**Unpowered lumbar load-bearing exoskeleton**

**Who needs it and why**

Supply crews carry crates by hand where trolleys cannot go, and their lower backs suffer. They need a worn, unpowered frame that takes the weight of a hand-held load past the arms and backbone to the hips, and helps the wearer rise from a stoop.

**Work it must do**
- Carry 30 kg in both hands, as crates 300 to 400 mm wide held in front.
- Take 250 N in one hand, straight down or 45° forward, with no lasting bend.
- Give at least 30 N m of help at the hips, both sides together, in a full stoop (hips bent 110°).
- Let the wearer turn that help off by hand, for walking.
- Follow the back as it tips up to 8° forward over the hips.
- Let go of the load as soon as the hands open.

**Fit and size**
- Wearers 160 to 185 cm tall. Between them, shoulder height above the hips varies by 50 mm.
- Hips 850 to 1,050 mm round.
- Mass under 4.5 kg.
- Rigid parts no wider than 450 mm, and nothing more than 140 mm behind the lower back, for narrow aisles.

**Conditions**
- Desert sand, sweat, sun and some rain. No greasing.

**Business**
- 500 a year.
- Works cost up to €450 each.
- Made in a small light-metal and sewing workshop. Tooling budget €10,000 for the whole product, and no injection moulding in house.

The designer's answer:

**Where thirty kilograms should go**

Two hand loads matter: 300 N shared by both hands, and 250 N in one hand, plumb or 45° forward.

I weigh three paths for them. Hanging the hands from shoulder straps is light, but it sends the 300 N down the backbone, which is the complaint. A frame with legs to the ground needs a joint at hip, knee and ankle on each side, and six joints that follow the wearer do not fit into €450. So I take the middle way. Straps from the hands hang on two booms over the shoulders, a yoke joins the booms to a spine behind the back, and the spine stands on a hip belt.

The belt gets the weight, but not the forward tipping moment. The straps hang about 178 mm ahead of the waist joint, so 300 N makes 53 N m, and a soft belt cannot hold that. An upper pad 300 to 360 mm above the joint, as the back length is set, presses on the wearer's back with 150 to 180 N instead. With the straps 45° forward and the back at its shortest, the moment is 212 × (0.178 + 0.632) = 172 N m, and the push is 570 N. The joint then drags the belt rearward with 570 − 212 = 360 N. That is the price of having no legs. But the wearer's lower back has to hold that moment, which at the longest setting is 212 × (0.178 + 0.692) = 184 N m, so the boom tips must come lower before release, at 212 × 0.1 / 0.3 = 71 N less push for every 100 mm. How low has to be tried on wearers, with small loads first, and it may cost room over the shoulders.

**A spine that changes length and gives at the waist**

A bare laminate plate 120 mm wide and 6 mm thick has a second moment of 2,160 mm⁴. At 9 GPa, 53 N m would bend it by 16° in every 100 mm. I bond a 20 × 30 × 3 aluminium tube behind it. With 300 N at 45° forward, the tube sees 212 × (0.178 + 0.314) = 104 N m at the lowest yoke bolt. On a net modulus of 1,450 mm³ that is 72 MPa, against a yield of 240. The plate now only spreads the pad's push and carries the harness, so carbon laminate is money wasted. It is routed from phenolic laminate.

The back length must change by 50 mm, and I give it 60 in steps of 20. A solid 13.4 × 23.4 bar slides in the tube. In a stoop the joint carries the 300 N and the pull of two 180 N bands, 660 N in all. A hand-tight M6 thumb screw clamps with perhaps 0.8 kN and holds about 160 N at a friction of 0.2, so friction loses. Instead, a 9.8 mm shoulder on each of two screws pins a notch in the tube to a seat in the bar.

A single hand pulling forward also twists the spine, with 177 N × 0.176 m = 31 N m. A tube slotted right along would see about 130 MPa in shear, too near the 240 / √3 = 139 at which it yields. The slot therefore joins only the lower screw's four notches, where the bar always fills the tube. The three above are plain holes.

With 250 N in one hand, a 2 mm wall would still see an estimated 180 to 200 MPa at its holes. Half as much load again, as in the 45 kg proof, would make 300 MPa and bend it. A 3 mm wall has 1.3 times the modulus there and sees an estimated 200 / 1.3 = 154 MPa, for about 75 g more. That is too near 240 / 1.5 = 160 to count as shown. Pockets in the bar's sides would bring it to 200 MPa as well. Solid, it has 620 mm³ sideways at a screw hole, so one hand's 44 N m makes 71 MPa, and I estimate 120 with the bend and twist of a forward pull.

A rigid waist would carry the upper pad 360 × sin 8° = 50 mm off the back, so the bar rocks through 10° on a 10 mm shoulder screw in dry, PTFE-lined bushes. One loaded hand puts 250 × 0.176 = 44 N m sideways on them. Their centres are 14 mm apart, which gives 3.1 kN and 29 MPa on each. With the 660 N of a stoop added, the screw bends between its ears under 16 N m. That is 163 MPa, or 245 with half as much load again. Soft stainless yields at 210, so the screw is of 17-4PH, which is aged to yield at over 700. A coil spring, preloaded to 76 N on a 35 mm lever, stands the empty frame up with 2.7 N m. A rubber pad ends the travel.

**Booms, yoke and hands**

The strap points are about 350 mm apart, to suit the crates. Each boom is a bent 25 × 2 tube. At its upper bolt hole a 250 N forward pull makes 68 N m on a net modulus of about 490 mm³, or 140 MPa. A 20 × 2 tube has 250 mm³ there and would see 270 MPa, so it fails.

Each boom sits 70 mm deep in a turned, slit socket, and two bolts close the socket and hold it to the yoke. About 80 N m arrives at the socket's foot. The yoke is 15 mm plate, laser-cut and milled. At the lower bolt hole its 29 mm arm sees 94 MPa in bending. Twist adds to that, and I estimate 155 MPa at worst, still to be tested. A 12 mm yoke would be at (15/12)² × 155 = 242 MPa, with nothing left.

The hand straps are 25 mm webbing with a forged aluminium buckle, adjustable from about 550 to 870 mm between tip and wrist. They end in webbing tabs across the palms. There is no hook or catch, so opening the hands frees the load.

**Help in a stoop**

The help has to store about 20 J a side. Steel springs hold roughly 0.2 J a gram, so they need 100 g a side and a hinge in line with the hip. A 38 × 3 elastic band weighs about 20 g and uses the wearer's own hip as the hinge.

Each band hangs from the yoke, runs down behind the spine, passes under a roller on the belt bracket and goes on by a strap to a thigh cuff. On a lever of 100 mm at the buttock, 110° takes 192 mm. The waist adds 8 mm and the initial setting 20 mm. That is 220 mm on a free length of 300, or about 176 N and 17.6 N m a hip. The bands run 45 mm behind the waist pivot, so they also hold the trunk up. Twice as far back would break the 140 mm depth limit.

To turn the help off, the wearer lifts a buckle's nose behind his thigh. With 80 mm of slack, a 30° step, which takes 52 mm, is free. I leave out an automatic clutch, so bands left tight do resist a step.

**Five hundred a year on €10,000 of tooling**

Metal parts come from sheet, bar, tube and wire by laser, saw, lathe, mill and bending, and need no press dies. Small cloth pieces are cut on steel-rule dies. The belt, 1.43 m long, is cut on a laser table. The only moulds are for the two foam back pads. Buckles, webbing, elastic, bushes and most screws are bought, because moulding buckles would eat the budget. The rollers are turned from acetal and run dry on a stainless axle. There are no cables, hoses or motors.

**Putting it together**

The tube is bonded to the plate, and three M6 bolts clamp plate, tube and yoke. The booms, with tips pinned in, go into their sockets and are bolted. The sewn harness is clamped on next. On the bench the slide bar is pinned into the belt bracket, followed by spring, belt plate, rollers, guard and belt. The bar then goes up the tube and the thumb screws go in. Bands, cuffs and hand straps are threaded last.

For service, the pads peel off, the thumb screws release the slide bar from the spine, and three M4 screws free the rollers.

**Check against the brief**

- Load taken past the backbone: missed with the straps 45° forward, when the lower back has to hold up to 184 N m. With them plumb, the weight goes to the belt but 53 N m stays with the lower back, and booms that reach less far forward would cut that. How low the boom tips must come, and what room that leaves over the shoulders, has to be tried on wearers. The model doesn't have the lower tips yet.
- 30 kg in both hands: to be tested, with a 45 kg proof load.
- 250 N in one hand: to be tested. The tube's holes and the yoke's arms are the weak places, at an estimated 155 MPa against 240. Half as much load again, as in the 45 kg proof, makes 233 MPa. That is 3% under yield on a guess, so the stresses at both places have to be worked out before release, and the parts thickened if they fall short.
- Crates 300 to 400 mm wide: met, with straps about 350 mm apart.
- 30 N m of lift help: to be tested. I work out 35 N m, but the buttock's lever varies with the wearer. Elastic also gives back less than it takes in, so the pull has to be measured as he rises, and the bands set tighter if it is too weak.
- Help off for walking: met, by hand only.
- 8° of tip: met, 10°.
- Release by opening the hands: met.
- 50 mm of back length: met, 60 mm. Whether it suits people of 160 to 185 cm has to be tried on them.
- Hips 850 to 1,050 mm: to be tried on wearers. The tapes are laid out for 750 to 1,200 mm.
- Under 4.5 kg: to be weighed. My estimate is about 4.1 kg.
- Width 450 mm: met, about 380 mm over the boom tips.
- 140 mm behind the back: met, 119 mm from the lumbar pad's face to the guard's screw head.
- Sand, sweat, sun and rain without grease: to be tested. Sun weakens nylon and elastic, so aged straps and bands have to be pulled to find when to replace them. The two shoulder screws and the tip pins are stainless, because blackened steel would rust first and the pins hold the load. The waist bushes have backs of tin-plated steel, and are the next to watch for rust; if it comes, they must change to bronze-backed ones.
- €450 and €10,000: not costed. Both need quotes for 500 a year before release. The phenolic plate, the die-free metalwork and the bought buckles serve both.

design.py (build123d, millimetres) builds the pieces and their assembly, and ends with product, the parts list, where each made piece names the folder of its shop programs. Its other words: bodies: what moves as one, the first standing still; joins: how the copies of a body hold; joints: a tree, each at 0 in the pose drawn; after: joints that move first; holds_by: the pair that keeps a setting, or hand, or load; lifted: off the floor for this move; stops: copies that meet at the end of a range; springs: their two ends; order: each copy with the way it comes from, and how far; show: about six seconds of the product at work; stands: false if it is held, hung or bolted down; mounted: what a wall, door or bench holds; comes_out: pulls right out; slack: loose by nature, but captive; flexes: a piece that bends as the hinge; slings: cloth or cord fast to two bodies; bends: pressed aside as the other moves; carries: the load of its use; yearly: how many are made in a year; spec: the ratings, loads, sizes and flows of such a product; drives: what moves each axis; tools: tool points with their payload. Part 1 of 3:

FILE: design.py
"""Passive lumbar load-bearing exoskeleton: spine, shoulder booms with hand straps, harness, hip belt, elastic bands and thigh cuffs.

The wearer faces -y; left and right are seen from the front. The spine plate's front face is y = 0.
An outline is a list of corners (x, y, radius); a path is a start, bars (x, z, radius; + turns left) and an end.
"""
from collections import namedtuple
from functools import cache
from math import acos, asin, atan, atan2, ceil, copysign, cos, degrees, hypot, radians, sin, sqrt, tan

from build123d import *


SPINE_T = 6
SPINE_FOOT, SPINE_TOP = 166, 548
SPINE_HALF = [(44, SPINE_FOOT, 8), (61, 356, 0), (68, 455, 30), (80, 506, 30), (80, 531, 10), (42, SPINE_TOP, 20)]  # its head backs the shoulder straps
STRIP_W, WING_STEP, WING_TOP, WING_R = 45, 1, 440, 8  # the middle strip stands above the wings
WING = [(STRIP_W / 2, SPINE_FOOT - 20, 0), (90, SPINE_FOOT - 20, 0), (90, WING_TOP, 0), (STRIP_W / 2, WING_TOP, WING_R)]
TAB_SEAT = [(STRIP_W / 2, SPINE_TOP + 20, 0), (STRIP_W / 2, 480, WING_R), (100, 480, 0), (100, SPINE_TOP + 20, 0)]  # a shoulder strap's tab lies in it
LONG_SLOT = [(32, 160, 2), (43.5, 297, 12), (28.5, 322, 2), (28.5, 215, 12)]
UPPER_SLOT = [(42, 330, 2), (53, 360, 10), (56, 425, 6), (31, 425, 6), (31, 360, 10)]
SLOT_BEVEL, RIM_BEVEL = 2.5, 1.5
LABEL_W, LABEL_H, LABEL_T, LABEL_Z = 43, 68, 0.2, 255

# Stiffener and back-length slide
TUBE_W, TUBE_D, TUBE_WALL, TUBE_R, TUBE_FOOT = 20, 30, 3, 1, 186  # drawn tube to EN 754-8, its bore within 0.3
BAR_PLAY, BAR_EDGE, BAR_TOP = 0.6, 1, 276  # the bar's chamfers clear the tube's corners, and its screws draw it on to the rear wall
BACK_TRAVEL, BACK_STEP, CLAMP_Z, CLAMP_SLOT_W, CLAMP_DEPTH = 60, 20, (200, 260), 6.4, 19.5
NOTCH_D, CLAMP_SEAT, CLAMP_SHOULDER = 10, 3, (9.8, 5.5)  # each screw's shoulder pins a round notch in the tube to a seat in the bar
CLAMP_HEAD, CLAMP_L, CLAMP_RELIEF, CLAMP_EDGE, CLAMP_TURNS = (20, 6), 13, (4.5, 2), 0.6, 6  # knurled thumb screws, M6

# Waist joint: the slide bar rocks on a pivot in the belt bracket, and follows the wearer's trunk; he stoops at the hips, with a straight back.
# The pivot passes the load's weight to the belt, but not its moment: that presses the upper pad on his back, which thus sets the lean.
# The spring only stands the empty frame up, with its tail on the bracket's post: 2.7 N m upright, 5.7 N m on the stop pad
FLEX, PIVOT_Y, PIVOT_Z, PIVOT_D, PIVOT_L = 10, 21, 100, 10, 40  # ISO 7379 shoulder screw
BUSH_D, BUSH_L, BUSH_FLANGE, BUSH_WALL, BUSH_LEAD, PIVOT_PLAY = 12, 12, 18, 1, 0.8, 0.2  # ISO 3547 flanged bushes
BOSS_W, BOSS_TOP, BOSS_FOOT, BOSS_SLOPE = 25, 110, 88, 8
TAIL_FRONT, TAIL_BACK, TAIL_FOOT, TAIL_ROOT_R = 15, 29, 37, 3.5
TAIL_SLOT, SEAT_D, SEAT_DEPTH = (11, 16), 18.5, 2  # the slot clears the spring's screw by 1.5 or more at every lean
SPRING_D, SPRING_WIRE, SPRING_COILS, SPRING_FREE, SPRING_LEVER = 18, 2.5, 6, 40, 35  # 15 N/mm: 76 N as fitted, 168 N at full lean
GUIDE_D, GUIDE_L = 8, 50  # ISO 7379 shoulder screw: its shoulder seats on the post, and so fixes the preload
CUP_D, CUP_T, CUP_BORE = 21, 3, 8.2
FOOT_W, FOOT_FRONT, FOOT_BOTTOM, FOOT_FLOOR, STOP_TOP, STOP_T = 30, -1, 19, 30, 52, 7  # the belt bracket
STOP_PAD_W, STOP_PAD_H, STOP_PAD_T, STOP_PAD_Z = 18, 12, 2, 45  # rubber
ROLLER_ARM_W, ROLLER_ARM_FROM = 20, 23  # the bracket narrows between the rollers
EAR_R, EAR_FOOT, POST_TOP, WEB_BACK, WEB_TOP, ARM_H = 12, 56, 78, 5, 90, 17  # a web joins its two ears
FOOT_HOLES, FOOT_HOLE_DEPTH = [(x, z) for x in (-9, 9) for z in (26, 71)], 20

# Rollers: they hold the bands 45 behind the pivot. Each band runs in a closed window between its roller and the guard
AXLE_Y, AXLE_Z, AXLE_D, AXLE_L, AXLE_HOLE = 58, 16.5, 8, 108, 8.1  # one rod through the bracket
ROLLER_D, ROLLER_RIM, ROLLER_RIM_W, ROLLER_BORE, ROLLER_PLAY = 22, 30, 2, 8.3, 0.5
GUARD_T, GUARD_H, GUARD_GAP, GUARD_R, GUARD_HOLE, GUARD_HOLE_DEPTH = 2, 20, 6, 2, 5, 9  # the gap passes the band's sewn lap

# Belt plate and fastenings
BELT_PLATE_T, BELT_PLATE_R, BELT_PLATE_EDGE = 5, 8, 10
BOLT_PITCH, BELT_BOLT_X, BELT_BOLT_Z = 52, 40, 53
# The lumbar backer is aluminium, bolted metal to metal to the belt plate: it spreads what moment the waist joint passes over the pad's height
LUMBAR_BACKER_HALF = [(66, 14, 14), (74, 84, 60), (62, 140, 60), (36, 174, 24)]
LUMBAR_WINDOWS = [(24, 26, 68, 10), (30, 104, 156, 16)]  # (half width, from, to, radius)
SLEEVE_D, SLEEVE_CLEAR, SLEEVE_BORE, SLEEVE_COLLAR, COLLAR_CLEAR = 12, 12.3, 6.2, 20, 21  # the collar passes the foam and clamps shell and stiffener
SQUEEZE = 0.3  # a sleeve's spigot is so much shorter than the cloth and sheet that it passes
YOKE_BOLT_Z, YOKE_WINDOW = (478, 508, 538), 20  # their heads lie in windows of the harness, which has screws of its own
BACKER_BOLT = (42, 452)
BACKING_W, BACKING_L, BACKING_T, BACKING_PITCH, BACKING_AT = 14, 34, 2, 20, 30  # it clamps a shoulder strap's tab to the spine plate, so far below the root
M4_CLEAR, M5_CLEAR, M6_CLEAR, M6_CLOSE, M5_SINK = 4.5, 5.5, 6.6, 6.4, 11.2
CORNER_R, DEEP_R = 4.5, 6.5  # of milled inside corners

# Yoke and booms. Yoke and spine plate bridge the stiffener, so that their bolts bear on its side walls
# The arms are sized for 250 N on each strap at any swing and sway, 80 N m at a socket's foot, with a factor of 1.5 on yield
YOKE_T, YOKE_EDGE, YOKE_CROTCH, CROTCH_HALF, STEM_HALF = 15, 10, 549, 20, 16
ARM_W, ARM_TIP_W, ARM_TIP_T, ARM_STEP, ARM_STEP_R = 29, 20, 8, 30, 4  # each arm tapers, and is stepped down so far below its socket's mouth
SKIRT_HALF_W, ANCHOR_Z, ANCHOR_BAR, ANCHOR_SLOT, ANCHOR_BEVEL = 50, 512, 6, (32, 8), 1.5  # the bands hang from two slots
SOCKET_X, SOCKET_Z, SOCKET_TILT = 82, 628, 18
SOCKET_D, SOCKET_L, COLLAR_D, COLLAR_L = 34, 73, 29.5, 10
SOCKET_BORE, SOCKET_DEPTH, SOCKET_LEAD, SOCKET_LEDGE = 25.2, 70, 0.6, 22
SOCKET_SLIT, CROSS_BOLTS = 2, (18, 58)  # at 4 N m the cross bolts draw the slit socket shut on the boom
BOOM_D, BOOM_WALL, BOOM_SPLAY = 25, 2, 12
BOOM_RUNS, BOOM_BENDS, BOOM_R = (85, 64, 56), (45, 20), 100
PLUG_D, PLUG_L, PLUG_LEAD, PLUG_BORE, PIN_D, PIN_L, PIN_AT = 20.7, 30, 0.8, 14, 4, 24, 14  # the plug is hollow
TIP_L, TIP_D, TIP_T, TIP_NECK, TIP_ROUND, TIP_ROOT_R = 53, 38, 12, 8, 14, 4  # a cone that widens to TIP_D, rounded and flattened
TIP_ROLL, TIP_SLOT_AT, TIP_SLOT_TILT, TIP_SLOT_EDGE = 28, 30, 17, 2
WEB_SLOT_L, WEB_SLOT_W = 31, 5  # 26 between the round ends, for 25 mm webbing

# Cloth, webbing and tapes
WEB_W, WEB_T, WEB_GAP = 25, 1.5, 0.1
PINCH = WEB_T + WEB_GAP  # between the middles of two layers of webbing
CLOTH_T, MESH_T, BACKER_T, LUMBAR_BACKER_T = 1, 2, 1.5, 2
TAPE_T, TAPE_LEG = 0.5, 6  # binding tape
STITCH_W, STITCH_T = 1.5, 0.4  # a row of top stitching
HOOK_T = 1  # each half of hook-and-loop tape
LOCK_W, LOCK_L, LOCK_T, LOCK_BAR, LOCK_PITCH, LOCK_NOSE, LOCK_NIP = 32, 36, 6, 4, 13, 23, 2.5  # ladder lock for 25 mm webbing
CHEST_W, SNAP_W, SNAP_H, SNAP_L, SNAP_SOCKET = 20, 26, 7.5, 42, 27  # side-release buckle for 20 mm webbing
SNAP_SLOT, SNAP_BAR, SNAP_WALL, SNAP_MOUTH, SNAP_R = 3.2, 2.8, 1.3, 5, 3

# Back pads
PAD_BASE, PAD_T, PAD_LEAN, PAD_R, GROOVE_D, GROOVE_DEPTH, RIB_D = 8, 18, 20, 3, 9, 3.5, 11
UPPER_POCKET, LUMBAR_POCKET, PAD_TAPE = 4.5, 3, (25, 60)  # room for the screw heads; hook-and-loop patch
Pad = namedtuple("Pad", "half crown cheek grooves ribs")  # grooves and ribs: (x, from, to)
UPPER_PAD = Pad([(30, 366, 150), (70, 370, 20), (80, 384, 20), (80, 530, 12), (32, 549, 80)],
                [(30, 474, 14), (62, 530, 8), (30, 545, 40)], [(43, 378, 8), (76, 382, 10), (76, 518, 8), (43, 468, 14)],
                [(10, 496, 528), (30, 500, 528), (58, 394, 470)], [(33, 384, 462)])
LUMBAR_PAD = Pad([(90, 12, 14), (88, 70, 200), (76, 140, 70), (42, 180, 30)],
                 [(30, 116, 14), (60, 152, 8), (38, 176, 16)], [(42, 18, 8), (85, 18, 10), (81, 85, 100), (68, 146, 8), (42, 110, 14)],
                 [(10, 134, 158), (30, 138, 158)], [(28, 24, 100)])
BACK_PANEL_HALF = [(30, 353, 150), (76, 357, 20), (88, 378, 20), (88, 541, 10), (44, 560, 30)]
UPPER_BACKER_HALF = [(70, 364, 16), (81, 380, 16), (81, 531, 8), (30, 553, 20)]
LUMBAR_PANEL_HALF = [(98, 5, 16), (96, 72, 200), (82, 144, 76), (45, 187, 36)]
PAD_TAPE_Z = (410, 62)

# Harness
SHOULDER_ROOT, SHOULDER_SPLAY, SHOULDER_TAB = (71, 551), 25, 44
SHOULDER_STEPS = (25, (26, 60), 74, (148, 40, 8.8), 170, (14, 60), 140)
SHOULDER_FOAM_T, SHOULDER_ROOT_HALF, SHOULDER_HALF, SHOULDER_FLARE = 8, 21, 29, (20, 110)
SHOULDER_FRONT = [(148, -24, 28, 40), (305, -56, -20, 16)]  # (down the front, outer edge, inner edge, radius)
REFLECTOR_AT, REFLECTOR_W, PATCH_FROM, PATCH_TO, PATCH_W, PATCH_Y = 36, 22, 96, 160, 34, -8
FRONT_WEB_AT, FRONT_WEB_Y, FRONT_WEB_TURN, FRONT_WEB_BEND, FRONT_WEB_L, LOWER_LOCK_AT = 161, -3.5, 14, 9.5, 120, 104
LOWER_EYE, LIFTER_EYE, SOCKET_EYE = (42, 38), (24, 22), (26, 24)  # webbing before a buckle's bar, and sewn back
CHEST_AT, CHEST_ROOT_Y, CHEST_SOCKET_Y, CHEST_FOLD, CHEST_TAIL = 134, 10, 36, (20, (177.5, 3.5, -30), 138), 70
LIFTER_LAP, LIFTER_CLIMB, LIFTER_TURN, LIFTER_R, LIFTER_SKEW = 8, 46, 86, 12, 14
CROSS_BAND_AT, CROSS_BAND_TURN = 10, 20  # a band across the shoulder covers the end of the lifter's tab
KEEPER_W, KEEPER_T, KEEPER_LAP, FRONT_KEEPER_AT, CHEST_KEEPER_AT, LOWER_KEEPER_AT = 15, 1, 10, 76, 72, 102
LIFTER_TAIL, LIFTER_KNEE, LIFTER_SEAM, DRAPE_R = 24, 20, (8, 32), 30
LUG_T, LUG_TAIL, LUG_HALF, LUG_SLOT_AT, LUG_BAR = 2, 9, 20, 24, 6  # each lifter is sewn to a lug under its boom's upper bolt
LOOP_W, LOOP_TOP, LOOP_AHEAD, LOOP_LEAN, LOOP_ARCH, LOOP_R, LOOP_KNEE, LOOP_LAP = 20, 608, 25, 20, 36, 64, 12, 20
LOWER_AIM = {1: (-30, 11), -1: (-30, -11)}  # (angle, skew) of the fold under the adjuster
LOWER_TAIL = {1: ((-168, 3, -70), 112), -1: ((106, 14, -39), 30, (-103, 8, -53), 36)}  # how the free ends curl, from their tips
LOWER_L, LOWER_DROP, LOWER_KNEE = 620, 30, 20
LOWER_ANCHOR, LOWER_END = 66, 62  # round the belt from its flat back; height of the strap's end

# Hip belt: the paths of its outer face, (x, forward of the belt plate)
BELT_LOW, BELT_HIGH, BELT_TIP_HIGH, BELT_CORNER = 10, 101, 78, 12
BELT_BACK_HIGH, BELT_RISE = 116, (104, 170)  # it rises toward the lumbar pad, between these distances from its middle
BELT_PANEL_HALF = [(62, 42, 4), (62, 17, 0), (130, 17, 0), (130, 25, 0), (78, 109, 0)]  # the cloth behind the lumbar pad, with a slanted seam on each side
BELT_SEAM_W, BELT_STITCH_AT = 6, 54  # tape over each slanted seam; a row of stitching across the outer end
LUMBAR_GAP = 3
BELT_STIFF_T, BELT_FOAM_T = 1, 6
BELT_PATH = [(168, 194.5), (97, 141, 87.5), (0, -12, 268), (-98, 126.5, 100), (-78, 114, 114), (78, 114, 114), (98, 141, 100), (0, -12, 280), (-160, 219.5)]
BELT_HOOK_LOW, BELT_HOOK_W, BELT_HOOK_FROM, BELT_LOOP_TO = 20, 50, 60, 80  # hook-and-loop tapes for hips of 750 to 1,200

# Elastic bands: woven elastic webbing, 300 free between its laps. The wearer sets each one at a buckle on his thigh cuff: he pulls the tail
# to take in up to 270, and lifts the buckle's nose to let it out. Let out, as they lie, the bands stay slack in sitting; with 80 of slack, in walking.
BAND_W, BAND_T, BAND_X, BAND_TOP, BAND_AHEAD, BAND_LAP = 38, 3, 30, 245, 70, 38
TENSION_LAP = (30, 70)  # each tension strap goes through the yoke's slot, and is sewn to itself so far below
THIGH_RUN, THIGH_SPREAD, THIGH_TAIL, THIGH_KEEPER_AT = 350, 10, 60, 10  # the keeper on the tail's end holds the folded surplus to the strap, and cannot pass the buckle
BAND_TAB_L = 100
# Suspenders: set to 500 from the belt's edge to the buckle, which goes round the buttock at 110 degrees; the slack lies in a fold
SUSPENDER_X, SUSPENDER_SPREAD, SUSPENDER_SET, SUSPENDER_TAIL, SUSPENDER_FOLD = 90, 5.5, 500, 50, (170, 2)
SUSPENDER_TOP, SUSPENDER_R, SUSPENDER_RISE, SUSPENDER_LAP = 48, 4, 300, 26

# Thigh cuffs: the path of the outer face, (outward, up)
CUFF_PATH = [(-44, 9), (-56, 32, -23), (0, -50, -113), (72, 16, -16), (-56, 32, -32), (0, -50, -122), (100, 22)]
CUFF_W, CUFF_FLAP_W, CUFF_FOAM_T, CUFF_CORNER, PULL_TAB = 120, 98, 4, 10, (14, 24)
CUFF_HOOK_W, CUFF_HOOK_L, CUFF_HEM = 76, 120, 8  # hook-and-loop tapes for thighs of 340 to 560
CUFF_STITCH_AT = (40, 78)  # rows across the flap, from its end
CUFF_AT = {1: (126, -464, 5), -1: (-112, -498, 0)}  # x, y, turn

# Hanging straps and hand pieces
TIP_STRAP_L, TIP_LOOP_PLAY, TIP_FLANK, TIP_SEAM, TIP_KNEE = 60, 1.5, 18, (35, 48), 6
TWIST_COUNT, TWIST_RUN, TWIST_ANGLE, TWIST_R, TWIST_SKEW = 11, 36, 34, 6, 52
HANG_AIM = {1: {0: 24, 4: 22}, -1: {0: 22, 4: 34}}  # the folds of the twist that lead the strap to its hand
HANG_KINK, HANG_KINK_R, HANG_FREE = 7, 40, 120
HANG_L, HANG_TAKE_UP, HANG_LET_OUT, HANG_END, HAND_TURN = 905, 220, 100, 25, 10  # 770 from tip to wrist as set; 550 to 870
HANG_HEM, HEM_R = 18, 0.9  # the tail's end is folded twice and sewn, too thick and stiff to pass the buckle
WRIST_W, WRIST_H, WRIST_T, WRIST_CORNER, WRIST_BAND_W, WRIST_SLOT_X, PALM_TAB_X = 138, 70, 5, 14, 50, 54, -20
WRIST_PATH = [(22, 27.6), (0, -80, 109.5), (-40, 7, 14), (-51.5, -4.75, 2.5), (51.5, -4.75, 2.5), (40, 11, 14), (0, -80, 113), (-24, 30.8)]
WRIST_LOOP_L = 160  # the whole hook tape grips at any girth from 150 to 250: wrists of 130 to 225
PALM_T, PALM_R, PALM_TAB_L, PALM_FLAP = 3, 7, 135, 14
PALM_TAB_BACK = 60  # the tab goes on over the pad and down behind it: strap, tab and band are box-stitched to each other
PALM = [(16, 30, 20), (34, 56, 30), (54, 103, 40), (50, 172, 22), (16, 196, 14), (-2, 146, 9), (-26, 152, 9), (-20, 212, 10), (-46, 208, 20),
        (-92, 166, 40), (-140, 100, 8), (-112, 88, 20), (-54, 76, 18), (-44, 30, 20)]  # (outward, forward)

# ---------------------------------------------------------------- how cloth is laid

Fold = namedtuple("Fold", "line width angle radius before")
Cut = namedtuple("Cut", "bed corners lift thick holes slots", defaults=((), ()))  # holes: (x, y, d); slots: (x, y, w, length along y)
UPRIGHT = Plane.XZ.location  # x across, y up, z forward


class Bed:
    """The surface that cloth lies on: it starts at place and runs along x. A step is a straight run, a fold
    (angle toward +z, radius, skew of its axis), (normal, radius): a fold to face that way,
    (plane, radius): on to that plane and a fold into it, or a plane: on to it."""

    def __init__(self, place, *steps):
        self.place, self.folds, self.starts, self.ends, self.length, self.last = place, [], [], [], 0, Location()
        for step in steps:
            if isinstance(step, Plane):
                self.length += self.way_to(step, self.end)
            elif not isinstance(step, tuple):
                self.length += step
            elif isinstance(step[0], (Plane, Vector)):
                self.fold_onto(*step)
            else:
                self.fold(*step)

    @classmethod
    def along(cls, place, path, before=(), after=(), drift=0):
        """Cloth drawn round the bars of a path in place's XZ plane, drifting toward +y by an angle."""
        start, steps = round_bars(path)
        steps = [(*step, -drift) if isinstance(step, tuple) else step / cos(radians(drift)) for step in steps]
        return cls(place * start * Rot(0, 0, drift) * cls(Location(), *before).end.inverse(), *before, *steps, *after)

    @property
    def end(self):
        return self.place * self.last * Pos(self.length, 0)

    def fold(self, angle, radius, skew=0):
        fold = Fold(Location((self.length, 0, 0), skew), radius * radians(abs(angle)), angle, radius, self.last)
        self.folds.append(fold)
        self.starts.append(self.length)
        self.length += fold.width / cos(radians(skew))
        self.ends.append(self.length)
        self.last = self.rolled(fold, fold.width)

    def fold_onto(self, target, radius):
        normal = (Location((0, 0, 0), self.end.orientation).inverse() * Pos(target.z_dir if isinstance(target, Plane) else target)).position
        normal *= copysign(1, normal.Z)
        fold = (-copysign(degrees(acos(normal.Z)), normal.X), radius, degrees(atan(normal.Y / normal.X)))
        if isinstance(target, Plane):
            self.length += self.way_to(target, Bed(self.end, fold).end)
        self.fold(*fold)

    def way_to(self, plane, point):
        return (plane.origin - point.position).dot(plane.z_dir) / self.end.x_axis.direction.dot(plane.z_dir)

    @staticmethod
    def rolled(fold, past):
        """The move of flat cloth that lies so far past a fold's first line."""
        centre = copysign(fold.radius, fold.angle)
        return fold.before * fold.line * Pos(0, 0, centre) * Rot(0, -degrees(past / centre), 0) * Pos(-past, 0, -centre) * fold.line.inverse()

    def move(self, x, y):
        move = Location()
        for fold in self.folds:
            past = (fold.line.inverse() * Pos(x, y)).position.X
            if past <= 0:
                break
            move = self.rolled(fold, min(past, fold.width))
        return move

    def at(self, x, y=0, lift=0):
        """Where a point of the flat lies in the product."""
        return self.place * self.move(x, y) * Pos(x, y, lift)

    def zones(self, face):
        """A flat face, parted at the lines of the folds: (face, its fold or None)."""
        for fold in self.folds:
            for past, kind in ((0, None), (fold.width, fold)):
                line = Plane(fold.line * Pos(past, 0) * Plane.YZ.location)
                box = line.to_local_coords(face).bounding_box()
                if box.max.Z < 1e-4:
                    yield face, kind
                    return
                if box.min.Z < -1e-4:
                    face, near = face.split(line, Keep.BOTH)
                    yield near, kind
        yield face, None


def round_bars(path):
    """The start and the steps of a strap that is drawn tight along a path."""
    bars, steps, headings = [(*bar, 0)[:3] for bar in path], [], []
    for (x0, z0, r0), (x1, z1, r1) in zip(bars, bars[1:]):
        apart = hypot(x1 - x0, z1 - z0)
        headings.append(degrees(atan2(z1 - z0, x1 - x0) - asin((r1 - r0) / apart)))
        if r0:
            way = copysign(1, r0)
            steps.append((way * (way * (headings[-1] - headings[-2]) % 360), abs(r0)))
        steps.append(sqrt(apart**2 - (r1 - r0) ** 2))
    return Pos(bars[0][0], 0, bars[0][1]) * Rot(0, -headings[0], 0), steps


def across(place):
    """The same place on the other side of the wearer."""
    plane, flip = Plane(place), lambda v: (-v.X, v.Y, v.Z)
    return Plane(flip(plane.origin), flip(plane.x_dir), flip(plane.z_dir)).location


def on_side(side, place):
    return place if side > 0 else across(place)


def both_sides(half):
    return [*half, *[(-x, y, r) for x, y, r in half[::-1]]]


def oblong(x0, x1, y0, y1, r=0):
    return [(x0, y0, r), (x1, y0, r), (x1, y1, r), (x0, y1, r)]


def webbing(bed, width=WEB_W, thick=WEB_T):
    return Cut(bed, oblong(0, bed.length, -width / 2, width / 2), -thick / 2, thick)


def cut_to(length, lay):
    """A strap of that length: lay(tail) gives its bed, and its free end takes what is left."""
    return lay(length - lay(0).length)


def eye(radius, standing, back):
    """The path of webbing that goes round a bar at the origin and is sewn back on itself."""
    lap, knee = PINCH - radius, LOCK_NIP
    return [(-standing, -radius), (0, 0, radius), (-3.6 * radius, lap + knee, -knee), (-back, lap)]


def sleeve(width, thick):
    """The bed of a keeper round webbing that runs along x, with its ends lapped underneath."""
    radius, lap = (thick + KEEPER_T) / 2, KEEPER_T + WEB_GAP
    return Bed.along(Rot(0, 0, 90), [(-KEEPER_LAP / 2, -radius), (width / 2, 0, radius), (-width / 2, -lap / 2, radius + lap / 2), (KEEPER_LAP / 2, -radius - lap)])


def outline(corners):
    with BuildSketch(mode=Mode.PRIVATE) as sketch:
        Polygon(*[corner[:2] for corner in corners], align=None)
        for x, y, radius in corners:
            if radius:
                fillet(sketch.vertices().sort_by_distance((x, y, 0))[0], radius)
    return sketch.sketch


def stitched(solids):
    """One solid of several that meet end to end."""
    faces = [(face, face.center() if face.is_planar else None) for solid in solids for face in solid.faces()]
    outer = [face for face, at in faces if at is None or sum(other is not None and (at - other).length < 1e-3 for _, other in faces) == 1]
    return Solid(Shell(outer)).fix()


def drape(blank, bed, lift, thick):
    """A flat blank of that thickness, laid at a height over a bed."""
    solids = []
    for face, fold in bed.zones(blank.face()):
        if fold is None:
            solids.append(bed.move(*tuple(face.edges()[0] @ 0.5)[:2]) * Pos(0, 0, lift) * Solid.extrude(face, (0, 0, thick)))
            continue
        face = fold.line.inverse() * face
        box, sections = face.bounding_box(), []
        turn = degrees(box.size.X / fold.radius)
        square = abs(face.area - box.size.X * box.size.Y) < 1e-4
        count = 1 if square else 4 * (len(face.vertices()) - 3) + ceil(turn / 15)
        for k in range(count + 1):
            past = box.min.X + box.size.X * k / count
            points = face.vertices() if k in (0, count) else [p for edge in face.edges() for p in edge.find_intersection_points(Axis((past, 0, 0), (0, 1, 0)))]
            ys = [p.Y for p in points if abs(p.X - past) < 1e-3]
            section = Wire.make_polygon([(past, y, z) for y, z, _ in oblong(min(ys), max(ys), lift, lift + thick)])
            sections.append(bed.rolled(fold, past) * fold.line * section)
        axis = Axis((0, 0, copysign(fold.radius, fold.angle)), (0, -fold.angle, 0)).located(fold.before * fold.line)
        solids.append(Solid.revolve(Face(sections[0]), turn, axis) if square else Solid.make_loft(sections))
    return stitched(solids)


def cloth(cut):
    """A piece cut from sheet and laid on its bed."""
    with BuildPart() as piece:
        with BuildSketch(mode=Mode.PRIVATE) as blank:
            add(outline(cut.corners))
            for x, y, d in cut.holes:
                with Locations((x, y)):
                    Circle(d / 2, mode=Mode.SUBTRACT)
            for x, y, width, length in cut.slots:
                with Locations((x, y)):
                    SlotOverall(length, width, rotation=90, mode=Mode.SUBTRACT)
        add(drape(blank.sketch, cut.bed, cut.lift, cut.thick))
    return piece.part


def binding(bed, corners, lift, thick, open_root=False):
    """Tape folded round the edge of a stack of cloth; open_root leaves the edge at the start bare."""
    half, blank, solids = thick / 2, outline(corners).face(), []
    with BuildPart() as tape:
        with BuildSketch(mode=Mode.PRIVATE) as section:
            for radius, mode in ((half + TAPE_T, Mode.ADD), (half, Mode.SUBTRACT)):
                SlotCenterPoint((-TAPE_LEG, 0), (0, 0), 2 * radius, mode=mode)
            split(bisect_by=Plane.YZ.offset(-TAPE_LEG))
        for face, fold in bed.zones(blank):
            for edge in face.edges():
                middle = edge @ 0.5
                if blank.outer_wire().distance_to(middle) > 1e-4 or open_root and middle.X < corners[0][0] + 1e-4:
                    continue
                way = -1 if blank.is_inside(middle + (edge % 0.5).cross(Vector(0, 0, 1)) * 0.5) else 1
                count = 1 if fold is None and edge.geom_type == GeomType.LINE else 6 + (fold is not None and ceil(abs(fold.angle) / 20))
                sections = []
                for point, along in ((edge @ (k / count), edge % (k / count)) for k in range(count + 1)):
                    frame = Plane(point + Vector(0, 0, lift + half), along.cross(Vector(0, 0, way)), along * -way)
                    sections.append(bed.move(point.X, point.Y) * frame.location * section.face().outer_wire())
                solids.append(Solid.make_loft(sections, ruled=count == 1))
        add(stitched(solids))
    return tape.part


def other_hand(part):
    with BuildPart() as piece:
        add(mirror(part, Plane.XZ, mode=Mode.PRIVATE))
    return piece.part


# ---------------------------------------------------------------- where things lie

SIDES = (-1, 1)
BAR_R = (LOCK_BAR + WEB_T) / 2  # to the middle of webbing round a buckle's bar
LOCK_END = LOCK_L - LOCK_BAR / 2
THREADED = [(LOCK_END, PINCH - BAR_R), (LOCK_NOSE, PINCH - BAR_R + LOCK_NIP, -LOCK_NIP), (LOCK_PITCH, 0, BAR_R), (LOCK_END, -BAR_R)]  # tail, nose, bar, standing part

# Frame
TUBE_BACK = SPINE_T + TUBE_D
YOKE_BACK, BAR_BACK = TUBE_BACK + YOKE_T, TUBE_BACK - TUBE_WALL
BAR_W, BAR_D = TUBE_W - 2 * TUBE_WALL - BAR_PLAY, TUBE_D - 2 * TUBE_WALL - BAR_PLAY
BAR_FRONT = BAR_BACK - BAR_D
NOTCHES = [z - TUBE_FOOT for z in range(CLAMP_Z[0], CLAMP_Z[1] + BACK_TRAVEL + 1, BACK_STEP)]
CLAMP_SLOT = (NOTCHES[0], NOTCHES[0] + BACK_TRAVEL)  # only the lower screw has a slot, which the bar always backs; above it the tube stays closed against twist
YOKE_BOLTS = [(0, z) for z in YOKE_BOLT_Z]
BELT_BOLTS = [(x * BELT_BOLT_X, BELT_BOLT_Z + z * BOLT_PITCH / 2) for x in SIDES for z in SIDES]
BACKER_BOLTS = [(side * BACKER_BOLT[0], BACKER_BOLT[1]) for side in SIDES]
BACKING = Location(SHOULDER_ROOT, -SHOULDER_SPLAY) * Pos(0, -BACKING_AT)  # the right one, on the spine plate's face
TAB_BOLTS = [(side * p.X, p.Y) for side in SIDES for p in [(BACKING * Pos(end * BACKING_PITCH / 2, 0)).position for end in SIDES]]
HARNESS_BOLTS = BACKER_BOLTS + TAB_BOLTS
SOCKET = Pos(SOCKET_X, SPINE_T + TUBE_D / 2, SOCKET_Z) * Rot(0, SOCKET_TILT, 0)  # its mouth; z along the boom
CROSS_HOLES = [(side * p.X, p.Z) for side in SIDES for p in [(SOCKET * Pos(0, 0, -at)).position for at in CROSS_BOLTS]]
UPPER_HOLES, LOWER_HOLES = CROSS_HOLES[::2], CROSS_HOLES[1::2]
ARMS = [Location((side * SOCKET_X, SOCKET_Z), -side * SOCKET_TILT) for side in SIDES]  # on the yoke's face; y along the boom
BOOM = Bed(SOCKET * Pos(0, 0, -SOCKET_DEPTH) * Rot(0, 0, BOOM_SPLAY) * Plane((0, 0, 0), (0, 0, 1), (0, -1, 0)).location,
           BOOM_RUNS[0], (BOOM_BENDS[0], BOOM_R), BOOM_RUNS[1], (BOOM_BENDS[1], BOOM_R), BOOM_RUNS[2])
TIP = BOOM.end * Rot(180 + TIP_ROLL, 0, 0)  # x along the boom, z up
TIP_SLOT = Pos(TIP_SLOT_AT, 0, 0) * Rot(0, TIP_SLOT_TILT, 0)
SWING = TIP * TIP_SLOT * Plane((0, 0, -WEB_SLOT_W / 2), (0, 0, -1), (0, 1, 0)).location  # on the slot's floor; x down the strap, z outward
TIP_PROFILE = [(-PLUG_L, 0, 0), (-PLUG_L, PLUG_D / 2 - PLUG_LEAD, 0), (PLUG_LEAD - PLUG_L, PLUG_D / 2, 0), (0, PLUG_D / 2, 0),
               (0, BOOM_D / 2, 0), (TIP_NECK, BOOM_D / 2, 0), (TIP_L, TIP_D / 2, TIP_ROUND), (TIP_L, 0, 0)]
BAR_HALF = [(BOSS_W / 2, TAIL_FOOT, 3), (BOSS_W / 2, BOSS_TOP, 3), (BAR_W / 2, BOSS_TOP + BOSS_SLOPE, DEEP_R), (BAR_W / 2, BAR_TOP, 3)]
TAIL_CUTS = [[(face, TAIL_FOOT - 10, 0), (face, BOSS_FOOT, TAIL_ROOT_R), (clear, BOSS_FOOT, 0), (clear, TAIL_FOOT - 10, 0)]
             for face, clear in ((TAIL_FRONT, BAR_FRONT - 1), (TAIL_BACK, BAR_BACK + 1))]
EAR_GAP, EAR_W = BOSS_W + 2 * BUSH_WALL + PIVOT_PLAY, PIVOT_L - PIVOT_PLAY
SPRING_Z, SEAT_Y, CUP_Y = PIVOT_Z - SPRING_LEVER, TAIL_BACK - SEAT_DEPTH, TAIL_FRONT + GUIDE_L - CUP_T
SPRING_FITTED = CUP_Y - SEAT_Y
GUARD_Y = AXLE_Y + ROLLER_D / 2 + GUARD_GAP
ROLLER_L = (AXLE_L - ROLLER_ARM_W) / 2 - 2 * ROLLER_PLAY


def stop_face(z):
    """Where the bracket's stop lies at that height: its pad meets the rear of the tail at full lean."""
    return PIVOT_Y + (TAIL_BACK + STOP_PAD_T - PIVOT_Y + (PIVOT_Z - z) * sin(radians(FLEX))) / cos(radians(FLEX))


STOP_PAD = Bed(Pos(0, stop_face(STOP_PAD_Z), STOP_PAD_Z) * Rot(FLEX, 0, 0) * UPRIGHT)
ARM_LOW, ARM_HIGH = AXLE_Z - ARM_H / 2, AXLE_Z + ARM_H / 2
BRACKET = [(FOOT_FRONT, FOOT_BOTTOM, 2), (AXLE_Y - 22, FOOT_BOTTOM, 10), (AXLE_Y - 6, ARM_LOW, 8), (GUARD_Y, ARM_LOW, 2), (GUARD_Y, ARM_HIGH, 2), (AXLE_Y - 2, ARM_HIGH, DEEP_R),
           (stop_face(STOP_TOP) + STOP_T, STOP_TOP, 3), (stop_face(STOP_TOP), STOP_TOP, 1), (stop_face(FOOT_FLOOR), FOOT_FLOOR, DEEP_R), (TAIL_FRONT, FOOT_FLOOR, DEEP_R),
           (TAIL_FRONT, EAR_FOOT + 6, DEEP_R), (PIVOT_Y + EAR_R, PIVOT_Z - EAR_R, EAR_R), (PIVOT_Y + EAR_R, PIVOT_Z + EAR_R, EAR_R - 1),
           (PIVOT_Y - EAR_R / 2, PIVOT_Z + EAR_R, EAR_R - 1), (FOOT_FRONT, WEB_TOP, 4)]
EAR_ROOM = oblong(-EAR_GAP / 2, EAR_GAP / 2, POST_TOP, PIVOT_Z + 2 * EAR_R, CORNER_R)
BELT_PLATE = oblong(-BELT_BOLT_X - BELT_PLATE_EDGE, BELT_BOLT_X + BELT_PLATE_EDGE,
                    *[BELT_BOLT_Z + side * (BOLT_PITCH / 2 + BELT_PLATE_EDGE) for side in SIDES], BELT_PLATE_R)


def arm_corner(outward, down, radius):
    point = (SOCKET * Pos(outward, 0, -down)).position
    return point.X, point.Z, radius


YOKE_BOTTOM, SKIRT_Z, ARM_TOP = YOKE_BOLT_Z[0] - YOKE_EDGE, ANCHOR_Z - ANCHOR_BAR / 2, CROSS_BOLTS[0] - YOKE_EDGE
YOKE_HALF = [(YOKE_EDGE - 1, YOKE_BOTTOM, 8), (STEM_HALF, SKIRT_Z, 8), (SKIRT_HALF_W, SKIRT_Z, 8), arm_corner(ARM_W / 2, CROSS_BOLTS[1] + 4, 40),
             arm_corner(ARM_TIP_W / 2, ARM_TOP, 9), arm_corner(-ARM_TIP_W / 2, ARM_TOP, 9), arm_corner(-ARM_W / 2, SOCKET_L, 20), (CROTCH_HALF, YOKE_CROTCH, 20)]
ANCHOR_SLOTS = [(side * BAND_X, ANCHOR_Z + (ANCHOR_BAR + ANCHOR_SLOT[1]) / 2) for side in SIDES]

# Hip belt
PLATE_Y = FOOT_FRONT - BELT_PLATE_T
BELT_Y, BELT_T = PLATE_Y + SQUEEZE, CLOTH_T + BELT_STIFF_T + BELT_FOAM_T + MESH_T
BELT = Bed.along(Pos(0, BELT_Y, 0) * UPRIGHT, BELT_PATH)
BELT_BACK = (BELT.ends[3] + BELT.starts[4]) / 2
BELT_EDGE = [(0, BELT_LOW, BELT_CORNER), (BELT.length, BELT_LOW, BELT_CORNER), (BELT.length, BELT_TIP_HIGH, BELT_CORNER),
             ((BELT.ends[5] + BELT.starts[6]) / 2, BELT_TIP_HIGH, 40), ((BELT.ends[4] + BELT.starts[5]) / 2, BELT_HIGH, 40),
             (BELT_BACK + BELT_RISE[1], BELT_HIGH, 60), (BELT_BACK + BELT_RISE[0], BELT_BACK_HIGH, 60),
             (BELT_BACK - BELT_RISE[0], BELT_BACK_HIGH, 60), (BELT_BACK - BELT_RISE[1], BELT_HIGH, 60), (0, BELT_HIGH, BELT_CORNER)]
BELT_HOLES, BELT_WINDOWS = [[(BELT_BACK + x, z, d) for x, z in BELT_BOLTS] for d in (SLEEVE_CLEAR, COLLAR_CLEAR)]
LUMBAR, BACK = Bed(Pos(0, BELT_Y - BELT_T - LUMBAR_GAP, 0) * UPRIGHT), Bed(UPRIGHT)
PAD_LIFT, LUMBAR_LIFT = BACKER_T + CLOTH_T, LUMBAR_BACKER_T + CLOTH_T
COLLAR_FROM, SLEEVE_L = CLOTH_T + BELT_STIFF_T - SQUEEZE, BELT_T + LUMBAR_GAP - SQUEEZE
LUMBAR_OPENINGS = [oblong(-half, half, *rest) for half, *rest in LUMBAR_WINDOWS]
(SEAM_OUT, SEAM_LOW, _), (SEAM_IN, SEAM_HIGH, _) = BELT_PANEL_HALF[-2:]
SEAM_SLOPE = atan2(SEAM_HIGH - SEAM_LOW, SEAM_OUT - SEAM_IN)
BELT_SEAM = [(x, SEAM_LOW + (SEAM_OUT - x) * tan(SEAM_SLOPE) - below) for way, below in ((1, 0), (-1, BELT_SEAM_W / cos(SEAM_SLOPE)))
             for x in (SEAM_OUT - TAPE_LEG, SEAM_IN + TAPE_LEG)[::way]]

# Harness
SHOULDER_T = CLOTH_T + SHOULDER_FOAM_T + MESH_T
SHOULDER = Bed(Pos(SHOULDER_ROOT[0], CLOTH_T, SHOULDER_ROOT[1]) * UPRIGHT * Rot(0, 0, 90 - SHOULDER_SPLAY), *SHOULDER_STEPS)  # the right one; +y is inward
FRONT = SHOULDER.ends[1]


def shoulder_edge(root):
    half = [(root, SHOULDER_ROOT_HALF, 0), (SHOULDER_FLARE[0], SHOULDER_ROOT_HALF, 20), (SHOULDER_FLARE[1], SHOULDER_HALF, 60)]
    outer = [*[(x, -y, r) for x, y, r in half], *[(FRONT + x, y, r) for x, y, _, r in SHOULDER_FRONT]]
    inner = [*half, *[(FRONT + x, y, r) for x, _, y, r in SHOULDER_FRONT]]
    return outer + inner[::-1]


def on_shoulder(down, inward, height, turn=0):
    """A place on the front of the right shoulder strap: x down it and turned outward, z out of the cloth."""
    return SHOULDER.at(FRONT + down, inward) * Rot(180, 0, 0) * Pos(0, 0, height) * Rot(0, 0, turn)


FRONT_WEB = cut_to(FRONT_WEB_L, lambda tail: Bed(on_shoulder(FRONT_WEB_AT, FRONT_WEB_Y, WEB_T / 2, FRONT_WEB_TURN), SHOULDER.starts[2] - FRONT - FRONT_WEB_AT,
                                                 (-FRONT_WEB_BEND, SHOULDER.folds[2].radius + WEB_T / 2, -FRONT_WEB_TURN), tail))
LOWER_LOCK = FRONT_WEB.at(LOWER_LOCK_AT, 0, WEB_T + BAR_R)
LOCK_TAB = Bed.along(Location(), eye(BAR_R, *LOWER_EYE))
LIFTER_FOLD = (LIFTER_LAP, (-LIFTER_CLIMB, SHOULDER.folds[1].radius + WEB_T / 2, -SHOULDER_STEPS[3][2]))
CROSS_BAND = Bed(on_shoulder(0, 0, 1.5 * WEB_T, 180 - SHOULDER_STEPS[3][2]) * Pos(-CROSS_BAND_AT, 0), CROSS_BAND_AT, (-CROSS_BAND_TURN, SHOULDER.folds[1].radius + 1.5 * WEB_T))
LIFTER_LOCK = Bed(on_shoulder(LIFTER_LAP, 0, WEB_T / 2, 180), *LIFTER_FOLD).end * Pos(LIFTER_EYE[0], 0, BAR_R)
LIFTER_TAB = Bed.along(LIFTER_LOCK, eye(BAR_R, *LIFTER_EYE), before=LIFTER_FOLD)
LUG_R, LUG_EYE = (LUG_T + WEB_T) / 2, LUG_SLOT_AT + WEB_SLOT_W / 2
LIFTER_DROP = ((-LIFTER_TURN, LIFTER_R, -LIFTER_SKEW), (Plane.XZ.offset(LUG_T + WEB_T / 2 - SPINE_T), LIFTER_KNEE))
LUG = Plane((UPPER_HOLES[1][0], SPINE_T, UPPER_HOLES[1][1]), -Bed.along(LIFTER_LOCK, THREADED, after=LIFTER_DROP).end.x_axis.direction, (0, -1, 0)).location  # x up the lifter
LUG_HALF_EDGE = [(-LUG_TAIL, LUG_TAIL - 2, 6), (LUG_SLOT_AT - LUG_BAR, LUG_HALF, 8), (LUG_EYE + LUG_BAR, LUG_HALF, 5)]
LUG_EDGE = [*[(x, -y, r) for x, y, r in LUG_HALF_EDGE], *LUG_HALF_EDGE[::-1]]
LIFTER_LOOP = [(-LUG_BAR, -LUG_R), (0, 0, LUG_R), (-LUG_BAR, LUG_R - LOCK_NIP, LOCK_NIP),  # round the lug's bar
               (-LUG_BAR - LIFTER_SEAM[0] / 2, PINCH - LUG_R + LOCK_NIP, -LOCK_NIP), (-LIFTER_SEAM[1], PINCH - LUG_R)]
LIFTER = Bed.along(LIFTER_LOCK, THREADED, before=(LIFTER_TAIL, (LIFTER_TURN - 4, LIFTER_R + PINCH, LIFTER_SKEW)),
                   after=(*LIFTER_DROP, Plane(LUG * Pos(LUG_EYE, 0) * Plane.YZ.location), *round_bars(LIFTER_LOOP)[1][1:]))
SNAP_LOCK = on_shoulder(CHEST_AT, CHEST_SOCKET_Y, TAPE_T + WEB_T / 2 + SNAP_R, -90)  # on the bar of the socket
SOCKET_TAB = Bed.along(across(SNAP_LOCK), eye(SNAP_R, *SOCKET_EYE))
CHEST_ROOT = on_shoulder(CHEST_AT, CHEST_ROOT_Y, TAPE_T + WEB_T / 2, -90)
PLUG_PITCH, PLUG_NIP = SNAP_BAR + SNAP_SLOT, 1.5 * WEB_T
PLUG_THREADED = [(0, -SNAP_R - PINCH), (PLUG_PITCH, -PINCH, SNAP_R), (PLUG_PITCH, SNAP_WALL, SNAP_R),  # under both bars, round the second
                 (PLUG_PITCH - SNAP_R - PLUG_NIP, PLUG_NIP - SNAP_R, -PLUG_NIP), (-CHEST_TAIL, -SNAP_R)]  # the tail, nipped under the first
PLUG_LOCK = Bed(CHEST_ROOT, *CHEST_FOLD).end * Rot(180, 0, 0) * Pos(0, 0, SNAP_R + PINCH)
CHEST = Bed(CHEST_ROOT, *CHEST_FOLD, *[(-step[0], step[1]) if isinstance(step, tuple) else step for step in round_bars(PLUG_THREADED)[1]])
LOOP_LEG = SHOULDER.at(1, SHOULDER_ROOT_HALF + SHOULDER_T / 2 + TAPE_T + WEB_T / 2, SHOULDER_T / 2)
LOOP_HALF = Bed(Pos(0, -LOOP_AHEAD, LOOP_TOP) * Rot(LOOP_LEAN, 0, 0), (-LOOP_ARCH, LOOP_R), (Plane(LOOP_LEG * UPRIGHT), LOOP_KNEE), LOOP_LAP)
KNEE, LOOP_RUN = LOOP_HALF.folds[1], LOOP_HALF.starts[1] - LOOP_HALF.ends[0]
CARRY_LOOP = Bed(across(LOOP_HALF.end) * Rot(0, 0, 180), LOOP_LAP, (KNEE.angle, LOOP_KNEE, -KNEE.line.orientation.Z), LOOP_RUN,
                 (-2 * LOOP_ARCH, LOOP_R), LOOP_RUN, (KNEE.angle, LOOP_KNEE, KNEE.line.orientation.Z), LOOP_LAP)


def lower_strap(side):
    anchor = Plane(on_side(side, BELT.at(BELT.starts[4] + LOWER_ANCHOR, BELT_HIGH, -TAPE_T - WEB_T / 2)))
    angle, skew = LOWER_AIM[side]
    curl = (*LOWER_TAIL[side], (-angle - 2, DRAPE_R + PINCH, -skew), LOWER_DROP)
    return cut_to(LOWER_L, lambda tail: Bed.along(on_side(side, LOWER_LOCK), THREADED, before=(tail, *curl),
                                                  after=(LOWER_DROP, (angle, DRAPE_R, skew), (anchor, LOWER_KNEE), Plane.XY.offset(LOWER_END))))


LOWERS = {side: lower_strap(side) for side in SIDES}
KEEPER = sleeve(WEB_W, WEB_T)
KEEPERS = [*[LOWERS[side].at(LOWER_L - LOWER_KEEPER_AT) for side in SIDES], CHEST.at(CHEST_KEEPER_AT)]

# Bands and thigh cuffs
HANGING = Plane((0, 0, 0), (0, 0, -1), (0, -1, 0)).location  # x down, y to the right, z forward
BAND_R, LAP_STEP = (ROLLER_D + BAND_T) / 2, (BAND_T + WEB_T) / 2
ANCHOR_R, ANCHOR_TOP = ANCHOR_BEVEL + WEB_T / 2, ANCHOR_Z + ANCHOR_BAR / 2 - ANCHOR_BEVEL  # webbing round the slot's bevels
ANCHOR_FRONT, ANCHOR_BACK = TUBE_BACK + ANCHOR_BEVEL, YOKE_BACK - ANCHOR_BEVEL
BAND_LEAN = atan2(AXLE_Y - ANCHOR_BACK, ANCHOR_TOP - AXLE_Z) + asin((BAND_R + LAP_STEP - ANCHOR_R) / hypot(AXLE_Y - ANCHOR_BACK, ANCHOR_TOP - AXLE_Z))


def down_the_back(z, behind=0):
    """A point of a path at that height, so far behind the line of the band."""
    return -z, (z - AXLE_Z) * tan(BAND_LEAN) - AXLE_Y - (BAND_R + behind) / cos(BAND_LEAN)


BAND = Bed.along(Pos(BAND_X, 0, 0) * HANGING, [down_the_back(BAND_TOP), (-AXLE_Z, -AXLE_Y, BAND_R), (BAND_R - AXLE_Z, BAND_AHEAD)])
TENSION = Bed.along(Pos(BAND_X, 0, 0) * HANGING, [
    down_the_back(BAND_TOP - BAND_LAP, LAP_STEP), (-ANCHOR_TOP, -ANCHOR_BACK, -ANCHOR_R), (-ANCHOR_TOP, -ANCHOR_FRONT, -ANCHOR_R), (-SKIRT_Z, -ANCHOR_FRONT, -ANCHOR_R),
    (*down_the_back(SKIRT_Z - TENSION_LAP[0], LAP_STEP - PINCH - TIP_KNEE), TIP_KNEE), down_the_back(SKIRT_Z - TENSION_LAP[1], LAP_STEP - PINCH)])
THIGH_ROOT = BAND.at(BAND.length - BAND_LAP / 2, 0, -LAP_STEP) * Rot(0, 0, THIGH_SPREAD) * Pos(-BAND_LAP / 2, 0)
BAND_LOCK = THIGH_ROOT * Pos(THIGH_RUN, 0, BAR_R) * Rot(0, 0, 180)
THIGH_STRAP = Bed.along(BAND_LOCK, THREADED, before=(THIGH_TAIL,), after=(THIGH_RUN - LOCK_END,))
BAND_TAB, BAND_KEEPER = Bed.along(BAND_LOCK, eye(BAR_R, BAND_TAB_L, BAND_TAB_L)), sleeve(BAND_W, PINCH + WEB_T)

CUFF, CUFF_T = Bed.along(Location(), CUFF_PATH), MESH_T + CUFF_FOAM_T + CLOTH_T
CUFF_Z = BAND_TAB.end.position.Z + WEB_T / 2
SUSPENDER_Y, SUSPENDER_Z = BELT_Y + TAPE_T + WEB_T / 2, CUFF_Z + CUFF_T + TAPE_T + WEB_T / 2  # behind the belt, and inside the cuff


def suspender(side, threaded=True):
    """From behind the belt, under it, back and forth through its slack, and up to the buckle on the cuff."""
    buckle, (fold, radius) = SUSPENDER_LAP - LOWER_EYE[0] - LOCK_END - CUFF_AT[side][1] - CUFF_W / 2, SUSPENDER_FOLD

    def lay(slack, after=()):
        path = [(-SUSPENDER_TOP, -SUSPENDER_Y), (-SUSPENDER_R - WEB_T / 2, SUSPENDER_R - SUSPENDER_Y, SUSPENDER_R),
                (-radius - WEB_T / 2, fold, radius), (-3 * radius - WEB_T / 2, fold - slack, -radius), (-4 * radius - WEB_T / 2 + DRAPE_R, fold, -DRAPE_R),
                (-DRAPE_R - WEB_T / 2, SUSPENDER_RISE - DRAPE_R, DRAPE_R), (-DRAPE_R - WEB_T / 2, SUSPENDER_RISE, DRAPE_R),
                (DRAPE_R - SUSPENDER_Z, buckle - LOCK_BAR, -DRAPE_R), (-SUSPENDER_Z, buckle)]
        return Bed.along(Pos(side * SUSPENDER_X, 0, 0) * HANGING, path, after=after, drift=side * SUSPENDER_SPREAD)
    slack = DRAPE_R + (SUSPENDER_SET + SUSPENDER_TOP - BELT_LOW - lay(DRAPE_R).length) * cos(radians(SUSPENDER_SPREAD)) / 2
    return lay(slack, (*round_bars(THREADED)[1][::-1], SUSPENDER_TAIL) if threaded else ())


CUFF_LOCKS = [suspender(side, False).end * Pos(LOCK_END, 0, BAR_R) * Rot(0, 0, 180) for side in SIDES]
CUFF_HALF = [(0, CUFF_W / 2, CUFF_CORNER), (CUFF.starts[3] - 12, CUFF_W / 2, 40), (CUFF.starts[4] - 8, CUFF_FLAP_W / 2, 40), (CUFF.length, CUFF_FLAP_W / 2, CUFF_CORNER)]
CUFF_EDGE = [*[(x, -y, r) for x, y, r in CUFF_HALF], *CUFF_HALF[::-1]]
CUFFS = {side: Pos(x, y, CUFF_Z) * Rot(0, 0, turn + (side < 0) * 180) for side, (x, y, turn) in CUFF_AT.items()}

# Hanging straps and hands
TIP_SIDE, TIP_EDGE_R = (TIP_T + WEB_T) / 2, TIP_SLOT_EDGE + WEB_T / 2
TIP_STRAP = Bed.along(SWING, [
    (TIP_SEAM[1] + 2, 0), (TIP_SEAM[0], -TIP_KNEE, TIP_KNEE), (TIP_FLANK, TIP_KNEE - TIP_SIDE, -TIP_KNEE),  # up the inner flat
    (TIP_SLOT_EDGE, TIP_EDGE_R - TIP_SIDE, -TIP_EDGE_R), (TIP_SLOT_EDGE, TIP_SIDE - TIP_EDGE_R, -TIP_EDGE_R),  # through the slot
    (TIP_FLANK, TIP_SIDE - TIP_KNEE, -TIP_KNEE), *[(down, PINCH + TIP_KNEE, TIP_KNEE) for down in TIP_SEAM],  # down the outer flat
    (TIP_STRAP_L - TIP_LOOP_PLAY, 0, -BAR_R - TIP_LOOP_PLAY), (TIP_SEAM[1], -PINCH - TIP_KNEE, TIP_KNEE), (TIP_SEAM[0] + 1, -PINCH)])  # round the buckle's bar
HANG_LOCK = SWING * Pos(TIP_STRAP_L, 0)


def hanging_strap(side):
    angles = [HANG_AIM[side].get(k, TWIST_ANGLE) for k in range(TWIST_COUNT)]
    twist = [step for k, angle in enumerate(angles) for step in (((-1) ** k * angle, TWIST_R, side * (-1) ** k * TWIST_SKEW), TWIST_RUN)]
    facing = (Rot(0, 0, -side * HAND_TURN) * Pos(0, 1, 0)).position
    hem = (HANG_HEM, (-180, HEM_R), HANG_HEM, (-180, 2 * HEM_R))
    return cut_to(HANG_L, lambda tail: Bed.along(on_side(side, HANG_LOCK), THREADED, before=(*hem, tail, (HANG_KINK - 1, HANG_KINK_R), LOCK_BAR),
                                                 after=(LOCK_BAR, (-HANG_KINK, HANG_KINK_R), HANG_FREE, *twist, 10, (facing, TWIST_R), Plane.XY.offset(HANG_END))))


def hand(side):
    """The floor under the middle of the wrist pad's face: x outward on the right hand, y to the rear."""
    x, y, _ = HANGS[side].end.position
    return Pos(x, y, 0) * Rot(0, 0, -side * HAND_TURN) * Pos(-side * PALM_TAB_X, 1.5 * WEB_T, 0)


HANGS = {side: hanging_strap(side) for side in SIDES}
HANDS = {side: hand(side) for side in SIDES}
WRIST_PAD = Bed(Pos(0, 0, WRIST_H / 2) * UPRIGHT)
WRIST_BAND = Bed.along(WRIST_PAD.place, WRIST_PATH)
PALM_STEPS, OVER_PAD = (WRIST_H - PALM_R - WEB_T / 2, (90, PALM_R), PALM_TAB_L), (PALM_TAB_BACK, (-180, (WRIST_T + WEB_T) / 2))
PALM_BED = Bed(Pos(PALM_TAB_X, -WEB_T / 2, WRIST_H) * HANGING, *PALM_STEPS)
PALM_TAB = Bed(PALM_BED.place * Bed(Location(), *OVER_PAD).end.inverse(), *OVER_PAD, *PALM_STEPS)
PALM_EDGE = [(PALM_BED.starts[0] - PALM_FLAP, PALM[0][0] - PALM_TAB_X, 4), *[(PALM_BED.ends[0] - PALM_R + forward, x - PALM_TAB_X, r) for x, forward, r in PALM[:-1]],
             (PALM_BED.ends[0] - PALM_R + PALM[-1][1], PALM[-1][0] - PALM_TAB_X, PALM[-1][2]), (PALM_BED.starts[0] - PALM_FLAP, PALM[-1][0] - PALM_TAB_X, 4)]

# Every piece that is cut from soft sheet or off a roll; of a pair, the right one
BACK_HOLES = [*[(x, z, YOKE_WINDOW) for x, z in YOKE_BOLTS], *[(x, z, M4_CLEAR) for x, z in HARNESS_BOLTS]]
LUMBAR_HOLES = [(x, z, SLEEVE_CLEAR) for x, z in BELT_BOLTS]  # for the bolts' heads
PAD_PATCH = oblong(-PAD_TAPE[0] / 2, PAD_TAPE[0] / 2, -PAD_TAPE[1] / 2, PAD_TAPE[1] / 2, 3)
CUTS = {
    "label": Cut(BACK, oblong(-LABEL_W / 2, LABEL_W / 2, LABEL_Z - LABEL_H / 2, LABEL_Z + LABEL_H / 2, 2), 0, LABEL_T),
    "upper_backer": Cut(BACK, both_sides(UPPER_BACKER_HALF), 0, BACKER_T, BACK_HOLES),
    "back_panel": Cut(BACK, both_sides(BACK_PANEL_HALF), BACKER_T, CLOTH_T, BACK_HOLES),
    "stop_pad": Cut(STOP_PAD, oblong(-STOP_PAD_W / 2, STOP_PAD_W / 2, -STOP_PAD_H / 2, STOP_PAD_H / 2, 1), 0, STOP_PAD_T),
    "lumbar_panel": Cut(LUMBAR, both_sides(LUMBAR_PANEL_HALF), LUMBAR_BACKER_T, CLOTH_T, LUMBAR_HOLES),
    "pad_hook_tape": Cut(Bed(Location()), PAD_PATCH, 0, HOOK_T),
    "pad_loop_tape": Cut(Bed(Location()), PAD_PATCH, HOOK_T, HOOK_T),
    "belt_shell": Cut(BELT, BELT_EDGE, 0, CLOTH_T, BELT_HOLES),
    "belt_stiffener": Cut(BELT, BELT_EDGE, CLOTH_T, BELT_STIFF_T, BELT_HOLES),
    "belt_foam": Cut(BELT, BELT_EDGE, CLOTH_T + BELT_STIFF_T, BELT_FOAM_T, BELT_WINDOWS),
    "belt_lining": Cut(BELT, BELT_EDGE, BELT_T - MESH_T, MESH_T, BELT_WINDOWS),
    "belt_panel": Cut(BELT, [(BELT_BACK + x, z, r) for x, z, r in both_sides(BELT_PANEL_HALF)], BELT_T, CLOTH_T, BELT_WINDOWS[1::2]),
    **{f"{hand}_belt_seam": Cut(BELT, [(BELT_BACK + side * x, z, 0) for x, z in BELT_SEAM[::side]], BELT_T + CLOTH_T, TAPE_T) for hand, side in zip(("left", "right"), SIDES)},
    "belt_stitching": Cut(Bed(BELT.at(BELT.length - BELT_STITCH_AT)), oblong(0, STITCH_W, BELT_LOW + TAPE_LEG + 1, BELT_TIP_HIGH - TAPE_LEG - 1), -STITCH_T, STITCH_T),
    "belt_loop_tape": Cut(BELT, oblong(BELT.starts[1], BELT.starts[3] + BELT_LOOP_TO, BELT_HOOK_LOW, BELT_HOOK_LOW + BELT_HOOK_W), -HOOK_T, HOOK_T),
    "belt_hook_tape": Cut(BELT, oblong(BELT.starts[6] + BELT_HOOK_FROM, BELT.ends[6], BELT_HOOK_LOW, BELT_HOOK_LOW + BELT_HOOK_W), BELT_T, HOOK_T),
    "shoulder_shell": Cut(SHOULDER, shoulder_edge(-SHOULDER_TAB), 0, CLOTH_T, [(-BACKING_AT, end * BACKING_PITCH / 2, M4_CLEAR) for end in SIDES]),
    "shoulder_foam": Cut(SHOULDER, shoulder_edge(1), CLOTH_T, SHOULDER_FOAM_T),
    "shoulder_lining": Cut(SHOULDER, shoulder_edge(1), SHOULDER_T - MESH_T, MESH_T),
    "reflective_tape": Cut(Bed(on_shoulder(REFLECTOR_AT, 0, 0)), oblong(0, REFLECTOR_W, 1 - SHOULDER_HALF, SHOULDER_HALF - 1), TAPE_T, TAPE_T),
    "reflective_patch": Cut(Bed(on_shoulder(PATCH_FROM, PATCH_Y, 0)), oblong(0, PATCH_TO - PATCH_FROM, -PATCH_W / 2, PATCH_W / 2), TAPE_T, TAPE_T),
    "cross_band": webbing(CROSS_BAND, 2 * SHOULDER_HALF),
    "front_webbing": webbing(FRONT_WEB),
    "front_keeper": Cut(FRONT_WEB, oblong(FRONT_KEEPER_AT - KEEPER_W / 2, FRONT_KEEPER_AT + KEEPER_W / 2, -WEB_W / 2 - 1, WEB_W / 2 + 1), 1.5 * WEB_T + PINCH, KEEPER_T),
    "strap_keeper": webbing(KEEPER, KEEPER_W, KEEPER_T),
    "adjuster_tab": webbing(LOCK_TAB),
    "lifter_tab": webbing(LIFTER_TAB),
    "lifter_strap": webbing(LIFTER),
    "chest_strap": webbing(CHEST, CHEST_W),
    "chest_tab": webbing(SOCKET_TAB, CHEST_W),
    "carry_loop": webbing(CARRY_LOOP, LOOP_W),
